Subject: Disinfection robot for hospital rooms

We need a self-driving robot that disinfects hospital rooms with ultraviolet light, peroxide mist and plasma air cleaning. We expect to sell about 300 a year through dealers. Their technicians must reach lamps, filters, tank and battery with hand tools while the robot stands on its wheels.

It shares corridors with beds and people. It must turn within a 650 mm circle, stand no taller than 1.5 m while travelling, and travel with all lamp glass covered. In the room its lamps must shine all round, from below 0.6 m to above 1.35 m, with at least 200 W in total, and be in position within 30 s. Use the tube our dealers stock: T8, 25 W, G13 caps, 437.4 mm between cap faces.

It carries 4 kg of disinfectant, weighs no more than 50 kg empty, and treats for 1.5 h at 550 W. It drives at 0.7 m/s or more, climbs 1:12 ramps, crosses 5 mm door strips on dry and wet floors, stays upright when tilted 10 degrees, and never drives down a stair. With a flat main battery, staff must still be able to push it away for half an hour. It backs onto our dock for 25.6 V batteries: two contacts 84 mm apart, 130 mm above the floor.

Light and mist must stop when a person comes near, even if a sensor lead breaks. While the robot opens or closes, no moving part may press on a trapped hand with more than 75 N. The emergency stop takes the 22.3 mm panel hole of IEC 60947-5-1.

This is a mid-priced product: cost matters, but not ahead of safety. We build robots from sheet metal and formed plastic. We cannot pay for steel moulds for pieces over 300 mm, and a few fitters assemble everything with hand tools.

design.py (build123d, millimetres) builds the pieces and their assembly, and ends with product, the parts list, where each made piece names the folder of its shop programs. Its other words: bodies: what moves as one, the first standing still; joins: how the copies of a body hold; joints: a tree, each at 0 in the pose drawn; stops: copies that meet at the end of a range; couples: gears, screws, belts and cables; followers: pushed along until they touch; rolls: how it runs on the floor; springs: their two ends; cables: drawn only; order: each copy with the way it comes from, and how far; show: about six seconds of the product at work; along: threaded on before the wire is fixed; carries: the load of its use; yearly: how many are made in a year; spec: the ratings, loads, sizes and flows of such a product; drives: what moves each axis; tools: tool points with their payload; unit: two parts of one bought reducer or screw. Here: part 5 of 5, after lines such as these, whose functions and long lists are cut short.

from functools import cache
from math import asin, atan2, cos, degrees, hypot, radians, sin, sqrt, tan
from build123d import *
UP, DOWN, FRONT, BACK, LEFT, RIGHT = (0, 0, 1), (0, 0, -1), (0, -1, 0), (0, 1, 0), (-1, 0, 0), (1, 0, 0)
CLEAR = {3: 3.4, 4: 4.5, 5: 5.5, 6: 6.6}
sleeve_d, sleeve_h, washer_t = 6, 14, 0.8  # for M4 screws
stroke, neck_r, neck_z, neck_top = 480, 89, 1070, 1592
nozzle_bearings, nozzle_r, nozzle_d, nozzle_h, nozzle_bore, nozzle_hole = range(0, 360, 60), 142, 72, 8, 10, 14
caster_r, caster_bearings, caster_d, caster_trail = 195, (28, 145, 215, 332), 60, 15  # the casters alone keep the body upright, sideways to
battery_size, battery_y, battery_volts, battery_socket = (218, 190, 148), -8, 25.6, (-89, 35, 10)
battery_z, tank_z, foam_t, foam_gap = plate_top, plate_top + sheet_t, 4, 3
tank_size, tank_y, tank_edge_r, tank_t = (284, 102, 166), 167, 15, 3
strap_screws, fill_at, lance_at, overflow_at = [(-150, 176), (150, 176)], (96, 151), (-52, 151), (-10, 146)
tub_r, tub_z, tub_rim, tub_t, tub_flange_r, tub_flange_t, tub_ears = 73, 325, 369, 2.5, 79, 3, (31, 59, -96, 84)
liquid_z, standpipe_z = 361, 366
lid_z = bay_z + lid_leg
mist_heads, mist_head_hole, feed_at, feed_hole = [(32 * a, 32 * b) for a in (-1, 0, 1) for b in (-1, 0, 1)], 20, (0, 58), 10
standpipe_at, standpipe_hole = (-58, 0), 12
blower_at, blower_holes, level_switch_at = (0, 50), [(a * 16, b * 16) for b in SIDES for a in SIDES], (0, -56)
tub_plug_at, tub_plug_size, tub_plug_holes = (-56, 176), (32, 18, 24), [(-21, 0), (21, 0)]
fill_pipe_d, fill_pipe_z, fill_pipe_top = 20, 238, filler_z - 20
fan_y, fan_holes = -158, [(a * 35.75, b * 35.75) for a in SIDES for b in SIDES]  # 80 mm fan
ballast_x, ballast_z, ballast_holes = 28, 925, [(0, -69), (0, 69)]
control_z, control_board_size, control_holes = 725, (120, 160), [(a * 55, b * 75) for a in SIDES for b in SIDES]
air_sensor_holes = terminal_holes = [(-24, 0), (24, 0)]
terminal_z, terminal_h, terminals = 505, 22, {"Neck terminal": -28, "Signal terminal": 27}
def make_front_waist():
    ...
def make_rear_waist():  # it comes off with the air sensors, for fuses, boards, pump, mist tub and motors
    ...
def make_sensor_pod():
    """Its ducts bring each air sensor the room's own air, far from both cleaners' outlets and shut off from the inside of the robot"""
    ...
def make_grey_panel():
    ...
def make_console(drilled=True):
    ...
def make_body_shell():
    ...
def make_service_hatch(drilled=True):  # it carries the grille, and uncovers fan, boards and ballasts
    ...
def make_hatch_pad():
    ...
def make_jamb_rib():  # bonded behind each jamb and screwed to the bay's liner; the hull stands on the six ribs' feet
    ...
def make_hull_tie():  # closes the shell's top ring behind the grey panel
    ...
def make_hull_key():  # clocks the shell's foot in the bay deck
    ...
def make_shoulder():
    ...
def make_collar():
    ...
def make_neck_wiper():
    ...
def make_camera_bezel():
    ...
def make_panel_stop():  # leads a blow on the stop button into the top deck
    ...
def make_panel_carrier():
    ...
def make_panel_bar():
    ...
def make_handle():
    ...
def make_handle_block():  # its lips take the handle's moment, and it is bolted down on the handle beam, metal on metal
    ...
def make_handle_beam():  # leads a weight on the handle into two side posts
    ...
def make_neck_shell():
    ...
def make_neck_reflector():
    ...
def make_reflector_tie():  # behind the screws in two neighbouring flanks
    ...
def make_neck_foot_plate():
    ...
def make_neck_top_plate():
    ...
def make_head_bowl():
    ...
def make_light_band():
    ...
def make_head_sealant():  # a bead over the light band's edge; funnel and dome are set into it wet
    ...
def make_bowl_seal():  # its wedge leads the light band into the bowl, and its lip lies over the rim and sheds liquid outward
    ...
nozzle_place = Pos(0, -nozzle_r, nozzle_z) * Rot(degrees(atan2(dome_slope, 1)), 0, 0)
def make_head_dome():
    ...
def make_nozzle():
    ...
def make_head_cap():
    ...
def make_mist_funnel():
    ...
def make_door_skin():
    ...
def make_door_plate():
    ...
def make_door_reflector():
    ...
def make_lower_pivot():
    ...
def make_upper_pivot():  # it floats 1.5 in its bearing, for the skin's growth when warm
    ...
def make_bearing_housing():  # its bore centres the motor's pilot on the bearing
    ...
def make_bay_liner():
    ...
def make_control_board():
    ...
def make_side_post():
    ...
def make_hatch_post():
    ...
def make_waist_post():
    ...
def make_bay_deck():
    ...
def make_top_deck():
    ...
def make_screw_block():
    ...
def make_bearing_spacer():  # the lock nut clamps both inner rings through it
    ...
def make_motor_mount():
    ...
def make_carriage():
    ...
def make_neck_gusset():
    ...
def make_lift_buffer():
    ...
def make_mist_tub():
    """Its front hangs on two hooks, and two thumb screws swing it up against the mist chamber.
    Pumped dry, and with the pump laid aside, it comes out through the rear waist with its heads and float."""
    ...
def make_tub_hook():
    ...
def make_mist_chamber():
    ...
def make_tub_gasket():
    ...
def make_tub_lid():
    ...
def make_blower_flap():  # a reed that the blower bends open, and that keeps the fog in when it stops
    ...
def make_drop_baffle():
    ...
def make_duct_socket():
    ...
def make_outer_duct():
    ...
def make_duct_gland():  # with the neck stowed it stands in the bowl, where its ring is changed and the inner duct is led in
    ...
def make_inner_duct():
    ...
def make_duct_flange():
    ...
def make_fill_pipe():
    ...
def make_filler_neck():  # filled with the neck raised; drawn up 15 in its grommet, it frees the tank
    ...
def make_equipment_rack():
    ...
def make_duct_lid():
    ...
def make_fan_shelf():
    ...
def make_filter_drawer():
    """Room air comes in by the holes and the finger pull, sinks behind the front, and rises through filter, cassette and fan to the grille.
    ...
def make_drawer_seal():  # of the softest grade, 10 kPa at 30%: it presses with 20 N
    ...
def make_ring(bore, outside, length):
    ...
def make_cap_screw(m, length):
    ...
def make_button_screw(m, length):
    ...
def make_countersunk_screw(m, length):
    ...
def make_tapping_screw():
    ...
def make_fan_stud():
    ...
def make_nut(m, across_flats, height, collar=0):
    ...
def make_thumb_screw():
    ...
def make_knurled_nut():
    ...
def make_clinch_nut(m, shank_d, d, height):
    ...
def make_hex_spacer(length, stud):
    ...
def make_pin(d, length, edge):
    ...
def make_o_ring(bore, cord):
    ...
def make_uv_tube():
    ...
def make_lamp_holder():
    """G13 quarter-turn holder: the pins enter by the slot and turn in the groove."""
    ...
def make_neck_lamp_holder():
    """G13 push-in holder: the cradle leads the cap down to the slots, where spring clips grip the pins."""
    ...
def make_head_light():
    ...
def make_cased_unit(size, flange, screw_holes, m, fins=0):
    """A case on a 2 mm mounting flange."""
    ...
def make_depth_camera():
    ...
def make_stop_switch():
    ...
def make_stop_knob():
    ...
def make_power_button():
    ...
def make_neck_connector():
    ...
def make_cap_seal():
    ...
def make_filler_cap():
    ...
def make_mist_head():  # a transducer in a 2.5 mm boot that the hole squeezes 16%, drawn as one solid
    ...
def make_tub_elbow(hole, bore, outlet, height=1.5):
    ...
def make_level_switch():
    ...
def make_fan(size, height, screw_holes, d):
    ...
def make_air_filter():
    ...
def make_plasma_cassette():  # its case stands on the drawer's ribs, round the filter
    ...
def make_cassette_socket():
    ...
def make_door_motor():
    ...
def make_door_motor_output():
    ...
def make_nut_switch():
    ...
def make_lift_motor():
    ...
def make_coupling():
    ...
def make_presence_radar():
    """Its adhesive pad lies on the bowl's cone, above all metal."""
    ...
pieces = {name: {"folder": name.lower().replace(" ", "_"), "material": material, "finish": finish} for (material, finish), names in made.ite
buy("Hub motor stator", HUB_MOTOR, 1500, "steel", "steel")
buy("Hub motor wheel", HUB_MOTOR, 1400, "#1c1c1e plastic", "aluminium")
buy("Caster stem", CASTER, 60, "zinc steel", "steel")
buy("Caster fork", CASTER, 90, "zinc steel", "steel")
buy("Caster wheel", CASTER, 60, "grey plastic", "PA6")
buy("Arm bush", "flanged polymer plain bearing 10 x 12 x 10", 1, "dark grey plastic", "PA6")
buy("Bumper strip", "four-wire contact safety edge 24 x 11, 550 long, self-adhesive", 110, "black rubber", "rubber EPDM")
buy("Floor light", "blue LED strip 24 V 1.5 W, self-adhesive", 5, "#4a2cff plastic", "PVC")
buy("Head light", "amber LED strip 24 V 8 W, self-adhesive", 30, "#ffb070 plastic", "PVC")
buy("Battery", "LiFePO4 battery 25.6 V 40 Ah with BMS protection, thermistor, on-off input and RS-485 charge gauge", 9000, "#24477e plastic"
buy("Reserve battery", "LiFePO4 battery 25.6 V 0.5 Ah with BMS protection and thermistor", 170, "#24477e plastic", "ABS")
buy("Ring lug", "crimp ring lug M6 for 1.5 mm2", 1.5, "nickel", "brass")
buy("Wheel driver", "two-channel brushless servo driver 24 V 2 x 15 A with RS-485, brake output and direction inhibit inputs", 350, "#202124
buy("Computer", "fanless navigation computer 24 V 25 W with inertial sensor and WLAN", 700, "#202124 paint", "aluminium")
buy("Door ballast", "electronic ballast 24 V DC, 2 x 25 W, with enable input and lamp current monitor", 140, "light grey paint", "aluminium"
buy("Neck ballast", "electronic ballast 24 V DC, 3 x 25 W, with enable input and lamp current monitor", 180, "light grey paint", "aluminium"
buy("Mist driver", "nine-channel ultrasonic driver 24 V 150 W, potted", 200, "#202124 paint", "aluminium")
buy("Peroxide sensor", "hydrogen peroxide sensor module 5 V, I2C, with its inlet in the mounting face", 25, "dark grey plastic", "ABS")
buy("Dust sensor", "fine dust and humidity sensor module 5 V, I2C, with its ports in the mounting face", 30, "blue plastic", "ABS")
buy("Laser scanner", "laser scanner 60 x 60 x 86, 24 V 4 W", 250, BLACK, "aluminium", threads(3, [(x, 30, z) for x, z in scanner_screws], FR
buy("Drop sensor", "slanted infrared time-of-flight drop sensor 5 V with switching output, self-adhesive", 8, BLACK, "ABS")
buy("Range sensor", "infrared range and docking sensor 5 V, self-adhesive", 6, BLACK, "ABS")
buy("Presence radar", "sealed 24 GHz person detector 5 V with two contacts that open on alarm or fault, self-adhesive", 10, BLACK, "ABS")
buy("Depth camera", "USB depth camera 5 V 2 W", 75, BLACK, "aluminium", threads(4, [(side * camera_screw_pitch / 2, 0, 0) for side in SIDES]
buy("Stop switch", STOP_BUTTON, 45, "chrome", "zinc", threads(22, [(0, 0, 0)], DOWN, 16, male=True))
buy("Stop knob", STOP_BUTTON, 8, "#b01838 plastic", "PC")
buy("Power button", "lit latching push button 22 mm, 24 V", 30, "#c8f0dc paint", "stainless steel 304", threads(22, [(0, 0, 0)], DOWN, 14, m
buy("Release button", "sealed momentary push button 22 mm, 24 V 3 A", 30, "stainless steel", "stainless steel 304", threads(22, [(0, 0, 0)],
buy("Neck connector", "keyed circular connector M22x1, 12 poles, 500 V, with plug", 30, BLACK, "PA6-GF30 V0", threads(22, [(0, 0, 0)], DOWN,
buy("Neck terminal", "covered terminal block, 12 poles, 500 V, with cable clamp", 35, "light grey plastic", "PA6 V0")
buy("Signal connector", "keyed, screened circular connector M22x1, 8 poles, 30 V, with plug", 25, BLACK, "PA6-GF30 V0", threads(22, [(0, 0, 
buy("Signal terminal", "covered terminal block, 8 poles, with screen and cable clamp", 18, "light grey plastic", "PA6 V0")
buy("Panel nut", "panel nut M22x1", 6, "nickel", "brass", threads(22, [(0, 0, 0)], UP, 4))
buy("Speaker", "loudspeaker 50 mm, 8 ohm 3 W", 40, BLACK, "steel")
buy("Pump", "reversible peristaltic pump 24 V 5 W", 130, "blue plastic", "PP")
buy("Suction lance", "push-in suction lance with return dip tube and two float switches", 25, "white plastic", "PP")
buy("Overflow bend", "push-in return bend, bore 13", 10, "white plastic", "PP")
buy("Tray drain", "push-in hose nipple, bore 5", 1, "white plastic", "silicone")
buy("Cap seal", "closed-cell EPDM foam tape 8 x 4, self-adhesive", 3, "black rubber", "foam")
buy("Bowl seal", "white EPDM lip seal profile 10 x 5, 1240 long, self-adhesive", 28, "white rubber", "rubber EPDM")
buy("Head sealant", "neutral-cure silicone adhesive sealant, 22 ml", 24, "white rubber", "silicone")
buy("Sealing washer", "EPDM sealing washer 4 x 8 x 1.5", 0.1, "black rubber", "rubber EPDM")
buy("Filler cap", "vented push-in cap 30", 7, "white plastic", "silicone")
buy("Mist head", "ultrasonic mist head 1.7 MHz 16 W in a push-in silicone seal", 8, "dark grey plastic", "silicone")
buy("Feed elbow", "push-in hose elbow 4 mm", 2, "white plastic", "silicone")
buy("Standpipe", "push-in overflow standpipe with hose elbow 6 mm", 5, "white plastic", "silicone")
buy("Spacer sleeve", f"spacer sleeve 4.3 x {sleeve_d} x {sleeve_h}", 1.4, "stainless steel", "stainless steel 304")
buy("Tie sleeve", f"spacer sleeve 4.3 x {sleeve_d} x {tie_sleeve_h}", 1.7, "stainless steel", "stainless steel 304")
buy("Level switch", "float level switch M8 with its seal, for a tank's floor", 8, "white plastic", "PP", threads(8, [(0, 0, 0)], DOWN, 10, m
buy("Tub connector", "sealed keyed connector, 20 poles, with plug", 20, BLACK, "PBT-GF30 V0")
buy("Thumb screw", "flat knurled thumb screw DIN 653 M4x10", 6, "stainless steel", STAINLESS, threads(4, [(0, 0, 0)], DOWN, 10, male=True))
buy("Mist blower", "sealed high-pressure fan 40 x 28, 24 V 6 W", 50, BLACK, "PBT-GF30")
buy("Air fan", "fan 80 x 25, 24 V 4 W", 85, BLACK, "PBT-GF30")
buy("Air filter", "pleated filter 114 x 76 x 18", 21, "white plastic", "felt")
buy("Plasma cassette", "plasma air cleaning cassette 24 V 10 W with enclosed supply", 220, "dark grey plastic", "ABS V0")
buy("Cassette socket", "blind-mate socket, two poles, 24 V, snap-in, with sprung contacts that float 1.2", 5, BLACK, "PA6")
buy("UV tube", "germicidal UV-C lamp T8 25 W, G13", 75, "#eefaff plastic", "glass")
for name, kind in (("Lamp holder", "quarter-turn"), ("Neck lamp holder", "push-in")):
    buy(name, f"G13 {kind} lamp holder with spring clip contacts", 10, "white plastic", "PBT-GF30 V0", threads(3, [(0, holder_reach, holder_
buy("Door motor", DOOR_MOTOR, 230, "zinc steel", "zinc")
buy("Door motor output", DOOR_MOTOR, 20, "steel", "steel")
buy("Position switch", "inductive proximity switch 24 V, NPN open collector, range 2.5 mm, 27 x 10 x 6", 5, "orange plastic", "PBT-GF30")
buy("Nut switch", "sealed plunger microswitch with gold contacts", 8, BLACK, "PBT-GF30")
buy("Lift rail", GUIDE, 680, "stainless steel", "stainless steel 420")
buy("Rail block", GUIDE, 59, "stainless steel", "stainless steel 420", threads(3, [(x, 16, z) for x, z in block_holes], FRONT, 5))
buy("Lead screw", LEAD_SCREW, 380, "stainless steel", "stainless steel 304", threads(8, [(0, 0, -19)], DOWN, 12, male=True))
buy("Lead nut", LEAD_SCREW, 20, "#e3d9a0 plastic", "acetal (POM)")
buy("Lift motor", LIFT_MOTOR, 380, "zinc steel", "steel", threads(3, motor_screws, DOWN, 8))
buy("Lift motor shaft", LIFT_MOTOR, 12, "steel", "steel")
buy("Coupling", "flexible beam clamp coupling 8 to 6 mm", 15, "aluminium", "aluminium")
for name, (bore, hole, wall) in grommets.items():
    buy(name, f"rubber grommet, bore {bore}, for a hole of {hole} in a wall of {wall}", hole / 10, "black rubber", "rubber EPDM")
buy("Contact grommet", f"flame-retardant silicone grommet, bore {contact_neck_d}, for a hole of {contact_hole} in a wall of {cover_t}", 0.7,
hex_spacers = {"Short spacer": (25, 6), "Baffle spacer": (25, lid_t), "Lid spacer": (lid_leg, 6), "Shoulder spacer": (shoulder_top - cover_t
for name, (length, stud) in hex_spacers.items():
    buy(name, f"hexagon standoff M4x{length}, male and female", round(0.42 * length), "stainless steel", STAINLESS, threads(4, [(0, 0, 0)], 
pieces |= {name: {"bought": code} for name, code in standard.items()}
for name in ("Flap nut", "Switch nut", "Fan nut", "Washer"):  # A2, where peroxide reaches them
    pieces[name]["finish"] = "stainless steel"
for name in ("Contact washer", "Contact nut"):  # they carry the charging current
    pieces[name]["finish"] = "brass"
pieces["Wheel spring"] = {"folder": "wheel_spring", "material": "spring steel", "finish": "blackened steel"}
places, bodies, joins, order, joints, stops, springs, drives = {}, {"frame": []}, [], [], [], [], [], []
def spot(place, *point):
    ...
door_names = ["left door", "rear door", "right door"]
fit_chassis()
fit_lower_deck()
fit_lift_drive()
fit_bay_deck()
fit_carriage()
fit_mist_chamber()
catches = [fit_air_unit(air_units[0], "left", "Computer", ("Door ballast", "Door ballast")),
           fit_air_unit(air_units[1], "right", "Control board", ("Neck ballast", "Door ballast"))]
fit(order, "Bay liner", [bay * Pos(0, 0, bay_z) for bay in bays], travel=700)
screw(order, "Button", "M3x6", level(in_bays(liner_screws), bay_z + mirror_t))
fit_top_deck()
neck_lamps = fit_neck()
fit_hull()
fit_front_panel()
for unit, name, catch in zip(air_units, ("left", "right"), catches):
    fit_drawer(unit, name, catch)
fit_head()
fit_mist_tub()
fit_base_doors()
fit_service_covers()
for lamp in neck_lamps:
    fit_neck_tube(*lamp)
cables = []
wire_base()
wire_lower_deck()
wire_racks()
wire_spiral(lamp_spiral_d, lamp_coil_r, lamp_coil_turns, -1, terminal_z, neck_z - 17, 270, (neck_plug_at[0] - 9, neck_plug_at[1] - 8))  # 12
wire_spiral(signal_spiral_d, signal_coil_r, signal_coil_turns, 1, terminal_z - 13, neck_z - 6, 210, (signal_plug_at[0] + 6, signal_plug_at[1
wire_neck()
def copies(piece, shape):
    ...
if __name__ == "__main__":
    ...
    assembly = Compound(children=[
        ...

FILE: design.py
        *copies("Nut switch", make_nut_switch()),  # Nut switch
        *copies("Screw block", make_screw_block()),  # Screw block
        *copies("Bearing spacer", make_bearing_spacer()),  # Bearing spacer
        *copies("Screw bearing outer ring", make_ring(12.6, 22, 7)),  # Screw bearing outer ring
        *copies("Screw bearing inner ring", make_ring(8, 12.5, 7)),  # Screw bearing inner ring
        *copies("Lift buffer", make_lift_buffer()),  # Lift buffer
        *copies("Screw lock nut", make_nut(8, 13, 6.8, 2.4)),  # Screw lock nut
        *copies("Switch nut", make_nut(8, 13, 4)),  # Switch nut
        *copies("Coupling", make_coupling()),  # Coupling
        *copies("Motor mount", make_motor_mount()),  # Motor mount
        *copies("Lift motor", make_lift_motor()),  # Lift motor
        *copies("Lift motor shaft", make_pin(8, 30, 0.5)),  # Lift motor shaft
        *copies("Bay deck", make_bay_deck()),  # Bay deck
        *copies("Bearing housing", make_bearing_housing()),  # Bearing housing
        *copies("Door bearing outer ring", make_ring(17.2, 28, 8)),  # Door bearing outer ring
        *copies("Door bearing inner ring", make_ring(12, 17.1, 8)),  # Door bearing inner ring
        *copies("Door motor", make_door_motor()),  # Door motor
        *copies("Door motor output", make_door_motor_output()),  # Door motor output
        *copies("Side post", make_side_post()),  # Side post
        *copies("Carriage", make_carriage()),  # Carriage
        *copies("Neck gusset", make_neck_gusset()),  # Neck gusset
        *copies("Panel bar", make_panel_bar()),  # Panel bar
        *copies("Mist tub", make_mist_tub()),  # Mist tub
        *copies("Mist chamber", make_mist_chamber()),  # Mist chamber
        *copies("Tub hook", make_tub_hook()),  # Tub hook
        *copies("Tub connector", make_cased_unit(tub_plug_size, (50, 18), tub_plug_holes, 3)),  # Tub connector
        *copies("Thumb screw", make_thumb_screw()),  # Thumb screw
        *copies("Mist head", make_mist_head()),  # Mist head
        *copies("Feed elbow", make_tub_elbow(feed_hole, 4, LEFT)),  # Feed elbow
        *copies("Tub gasket", make_tub_gasket()),  # Tub gasket
        *copies("Tub lid", make_tub_lid()),  # Tub lid
        *copies("Spacer sleeve", make_ring(4.3, sleeve_d, sleeve_h)),  # Spacer sleeve
        *copies("Washer", make_ring(4.3, 9, washer_t)),  # Washer
        *copies("Blower flap", make_blower_flap()),  # Blower flap
        *copies("Flap nut", make_knurled_nut()),  # Flap nut
        *copies("Standpipe", make_tub_elbow(standpipe_hole, 6, BACK, standpipe_z - tub_z - tub_t)),  # Standpipe
        *copies("Drop baffle", make_drop_baffle()),  # Drop baffle
        *copies("Level switch", make_level_switch()),  # Level switch
        *copies("Mist blower", make_fan(40, 28, blower_holes, CLEAR[3])),  # Mist blower
        *copies("Duct socket", make_duct_socket()),  # Duct socket
        *copies("Outer duct", make_outer_duct()),  # Outer duct
        *copies("Duct gland", make_duct_gland()),  # Duct gland
        *copies("Duct seal", make_o_ring(32, 2.5)),  # Duct seal
        *copies("Equipment rack", make_equipment_rack()),  # Equipment rack
        *copies("Fan shelf", make_fan_shelf()),  # Fan shelf
        *copies("Duct lid", make_duct_lid()),  # Duct lid
        *copies("Clinch nut M3", make_clinch_nut(3, 4.2, 6.3, 1.5)),  # Clinch nut M3
        *copies("Clinch nut M4", make_clinch_nut(4, 5.4, 7.9, 2)),  # Clinch nut M4
        *copies("Door ballast", make_cased_unit((42, 126, 28), (42, 148), ballast_holes, 3)),  # Door ballast
        *copies("Dust sensor", make_cased_unit((38, 46, 20), (56, 46), air_sensor_holes, 3)),  # Dust sensor
        *copies("Computer", make_cased_unit((116, 136, 48), (124, 162), control_holes, 3, fins=11)),  # Computer
        *copies("Air fan", make_fan(80, 25, fan_holes, 4.4)),  # Air fan
        *copies("Fan stud", make_fan_stud()),  # Fan stud
        *copies("Fan nut", make_nut(4, 7, 3.2, 1.8)),  # Fan nut
        *copies("Neck terminal", make_cased_unit((36, 46, terminal_h), (56, 46), terminal_holes, 3)),  # Neck terminal
        *copies("Signal terminal", make_cased_unit((36, 22, terminal_h), (56, 22), terminal_holes, 3)),  # Signal terminal
        *copies("Cassette socket", make_cassette_socket()),  # Cassette socket
        *copies("Drawer magnet", make_pin(10, 3, 0.2)),  # Drawer magnet
        *copies("Neck ballast", make_cased_unit((42, 126, 36), (42, 148), ballast_holes, 3)),  # Neck ballast
        *copies("Peroxide sensor", make_cased_unit((34, 34, 22), (56, 34), air_sensor_holes, 3)),  # Peroxide sensor
        *copies("Control board", make_control_board()),  # Control board
        *copies("Bay liner", make_bay_liner()),  # Bay liner
        *copies("Top deck", make_top_deck()),  # Top deck
        *copies("Handle beam", make_handle_beam()),  # Handle beam
        *copies("Neck foot plate", make_neck_foot_plate()),  # Neck foot plate
        *copies("Neck connector", make_neck_connector()),  # Neck connector
        *copies("Signal connector", make_neck_connector()),  # Signal connector
        *copies("Neck reflector", make_neck_reflector()),  # Neck reflector
        *copies("Lamp holder", make_lamp_holder()),  # Lamp holder
        *copies("Neck lamp holder", make_neck_lamp_holder()),  # Neck lamp holder
        *copies("Reflector tie", make_reflector_tie()),  # Reflector tie
        *copies("Neck top plate", make_neck_top_plate()),  # Neck top plate
        *copies("Neck shell", make_neck_shell()),  # Neck shell
        *copies("UV tube", make_uv_tube()),  # UV tube
        *copies("Shoulder spacer", make_hex_spacer(*hex_spacers["Shoulder spacer"])),  # Shoulder spacer
        *copies("Body shell", make_body_shell()),  # Body shell
        *copies("Front waist", make_front_waist()),  # Front waist
        *copies("Rear waist", make_rear_waist()),  # Rear waist
        *copies("Waist post", make_waist_post()),  # Waist post
        *copies("Hull key", make_hull_key()),  # Hull key
        *copies("Jamb rib", make_jamb_rib()),  # Jamb rib
        *copies("Hull tie", make_hull_tie()),  # Hull tie
        *copies("Hatch pad", make_hatch_pad()),  # Hatch pad
        *copies("Tapping screw", make_tapping_screw()),  # Tapping screw
        *copies("Sensor pod", make_sensor_pod()),  # Sensor pod
        *copies("Service hatch", make_service_hatch()),  # Service hatch
        *copies("Hatch post", make_hatch_post()),  # Hatch post
        *copies("Door skin", make_door_skin()),  # Door skin
        *copies("Door plate", make_door_plate()),  # Door plate
        *copies("Reflector pin", make_pin(5, 10, 0.5)),  # Reflector pin
        *copies("Lower pivot", make_lower_pivot()),  # Lower pivot
        *copies("Upper pivot", make_upper_pivot()),  # Upper pivot
        *copies("Door reflector", make_door_reflector()),  # Door reflector
        *copies("Handle block", make_handle_block()),  # Handle block
        *copies("Handle", make_handle()),  # Handle
        *copies("Shoulder", make_shoulder()),  # Shoulder
        *copies("Collar", make_collar()),  # Collar
        *copies("Neck wiper", make_neck_wiper()),  # Neck wiper
        *copies("Filler neck", make_filler_neck()),  # Filler neck
        *copies("Fill pipe", make_fill_pipe()),  # Fill pipe
        *copies("Filler cap", make_filler_cap()),  # Filler cap
        *copies("Grey panel", make_grey_panel()),  # Grey panel
        *copies("Console", make_console()),  # Console
        *copies("Panel stop", make_panel_stop()),  # Panel stop
        *copies("Camera bezel", make_camera_bezel()),  # Camera bezel
        *copies("Stop switch", make_stop_switch()),  # Stop switch
        *copies("Stop knob", make_stop_knob()),  # Stop knob
        *copies("Power button", make_power_button()),  # Power button
        *copies("Release button", make_power_button()),  # Release button
        *copies("Panel nut", make_nut(22, 26, 4)),  # Panel nut
        *copies("Depth camera", make_depth_camera()),  # Depth camera
        *copies("Panel carrier", make_panel_carrier()),  # Panel carrier
        *copies("Filter drawer", make_filter_drawer()),  # Filter drawer
        *copies("Drawer seal", make_drawer_seal()),  # Drawer seal
        *copies("Air filter", make_air_filter()),  # Air filter
        *copies("Plasma cassette", make_plasma_cassette()),  # Plasma cassette
        *copies("Head bowl", make_head_bowl()),  # Head bowl
        *copies("Head spacer", make_hex_spacer(*hex_spacers["Head spacer"])),  # Head spacer
        *copies("Presence radar", make_presence_radar()),  # Presence radar
        *copies("Mist funnel", make_mist_funnel()),  # Mist funnel
        *copies("Duct flange", make_duct_flange()),  # Duct flange
        *copies("Inner duct", make_inner_duct()),  # Inner duct
        *copies("Light band", make_light_band()),  # Light band
        *copies("Head sealant", make_head_sealant()),  # Head sealant
        *copies("Bowl seal", make_bowl_seal()),  # Bowl seal
        *copies("Head light", make_head_light()),  # Head light
        *copies("Head dome", make_head_dome()),  # Head dome
        *copies("Nozzle", make_nozzle()),  # Nozzle
        *copies("Cap seal", make_cap_seal()),  # Cap seal
        *copies("Sealing washer", make_ring(4, 8, 1.5)),  # Sealing washer
        *copies("Head cap", make_head_cap()),  # Head cap
        *copies("Button screw M3x6", make_button_screw(3, 6)),  # Button screw M3x6
        *copies("Button screw M3x8", make_button_screw(3, 8)),  # Button screw M3x8
        *copies("Button screw M3x10", make_button_screw(3, 10)),  # Button screw M3x10
        *copies("Button screw M3x16", make_button_screw(3, 16)),  # Button screw M3x16
        *copies("Button screw M4x6", make_button_screw(4, 6)),  # Button screw M4x6
        *copies("Button screw M4x8", make_button_screw(4, 8)),  # Button screw M4x8
        *copies("Button screw M4x10", make_button_screw(4, 10)),  # Button screw M4x10
        *copies("Button screw M4x12", make_button_screw(4, 12)),  # Button screw M4x12
        *copies("Button screw M4x16", make_button_screw(4, 16)),  # Button screw M4x16
        *copies("Button screw M5x12", make_button_screw(5, 12)),  # Button screw M5x12
        *copies("Button screw M5x16", make_button_screw(5, 16)),  # Button screw M5x16
        *copies("Cap screw M3x8", make_cap_screw(3, 8)),  # Cap screw M3x8
        *copies("Cap screw M3x10", make_cap_screw(3, 10)),  # Cap screw M3x10
        *copies("Cap screw M3x12", make_cap_screw(3, 12)),  # Cap screw M3x12
        *copies("Cap screw M3x30", make_cap_screw(3, 30)),  # Cap screw M3x30
        *copies("Cap screw M3x35", make_cap_screw(3, 35)),  # Cap screw M3x35
        *copies("Cap screw M3x40", make_cap_screw(3, 40)),  # Cap screw M3x40
        *copies("Cap screw M4x10", make_cap_screw(4, 10)),  # Cap screw M4x10
        *copies("Cap screw M4x16", make_cap_screw(4, 16)),  # Cap screw M4x16
        *copies("Cap screw M4x20", make_cap_screw(4, 20)),  # Cap screw M4x20
        *copies("Cap screw M4x30", make_cap_screw(4, 30)),  # Cap screw M4x30
        *copies("Cap screw M5x25", make_cap_screw(5, 25)),  # Cap screw M5x25
        *copies("Cap screw M6x16", make_cap_screw(6, 16)),  # Cap screw M6x16
        *copies("Cap screw M6x35", make_cap_screw(6, 35)),  # Cap screw M6x35
        *copies("Cap screw M6x45", make_cap_screw(6, 45)),  # Cap screw M6x45
        *copies("Cap screw M6x50", make_cap_screw(6, 50)),  # Cap screw M6x50
        *copies("Cap screw M6x70", make_cap_screw(6, 70)),  # Cap screw M6x70
        *copies("Countersunk screw M5x16", make_countersunk_screw(5, 16)),  # Countersunk screw M5x16
        *copies("Countersunk screw M4x10", make_countersunk_screw(4, 10)),  # Countersunk screw M4x10
        *copies("Countersunk screw M6x25", make_countersunk_screw(6, 25)),  # Countersunk screw M6x25
    ])

wheels = [["left wheel", "Hub motor wheel-1"], ["right wheel", "Hub motor wheel-2"], *[[f"caster wheel {k}", f"Caster wheel-{k}"] for k in range(1, len(caster_bearings) + 1)]]

product = {
    "name": "UV disinfection mobile robot",
    "yearly": 300,
    "pieces": pieces,
    "bodies": bodies,
    "joins": joins,
    "joints": joints,
    "stops": stops,
    "springs": springs,
    "couples": [{"follows": "lift screw", "drive": "lift", "ratio": -360 / 3, "between": ["Lead screw-1", "Lead nut-1"], "unit": True}],
    "followers": [{"joint": "neck", "between": ["Nut block-1", "Nut buffer-1", "Nut guide-1", "Lead nut-1"], "toward": -1}],  # the neck stands on the nut by its own weight
    "drives": drives,
    "rolls": {"along": list(FRONT), "wheels": wheels},  # it also steers, by running its two drive wheels at different speeds
    "tools": [{"on": "Tank-1", "at": [0, tank_y, battery_z + tank_size[2] / 2], "payload_kg": 4}],  # it has no tool: the payload is 4.0 litres of disinfectant
    "carries": [{"on": ["Tank-1"], "newtons": 40}],
    "cables": cables,
    "order": order,
    "show": [{"move": {"lift": -stroke, **dict.fromkeys(door_names, 180)}, "seconds": 1.8},
             {"move": {"roll": 600}, "seconds": 1.5},
             {"move": {"lift": 0, **dict.fromkeys(door_names, 0)}, "seconds": 1.8},
             {"light": True, "seconds": 0.8},
             {"move": {"roll": 0}, "seconds": 1.5}],
    "spec": {"grams": 50000, "volts": battery_volts, "watts": 550, "run_hours": 1.5,
             "flows": [{"of": "air", "bar": 0.005, "in": [*blower_at, lid_z - 5], "out": spot(nozzle_place, 0, 0, nozzle_h - 2), "bore": 8},
                       {"of": "water", "bar": 0, "in": [*fill_at, fill_pipe_top], "out": [*fill_at, fill_pipe_z - 10], "bore": 10}]},
}
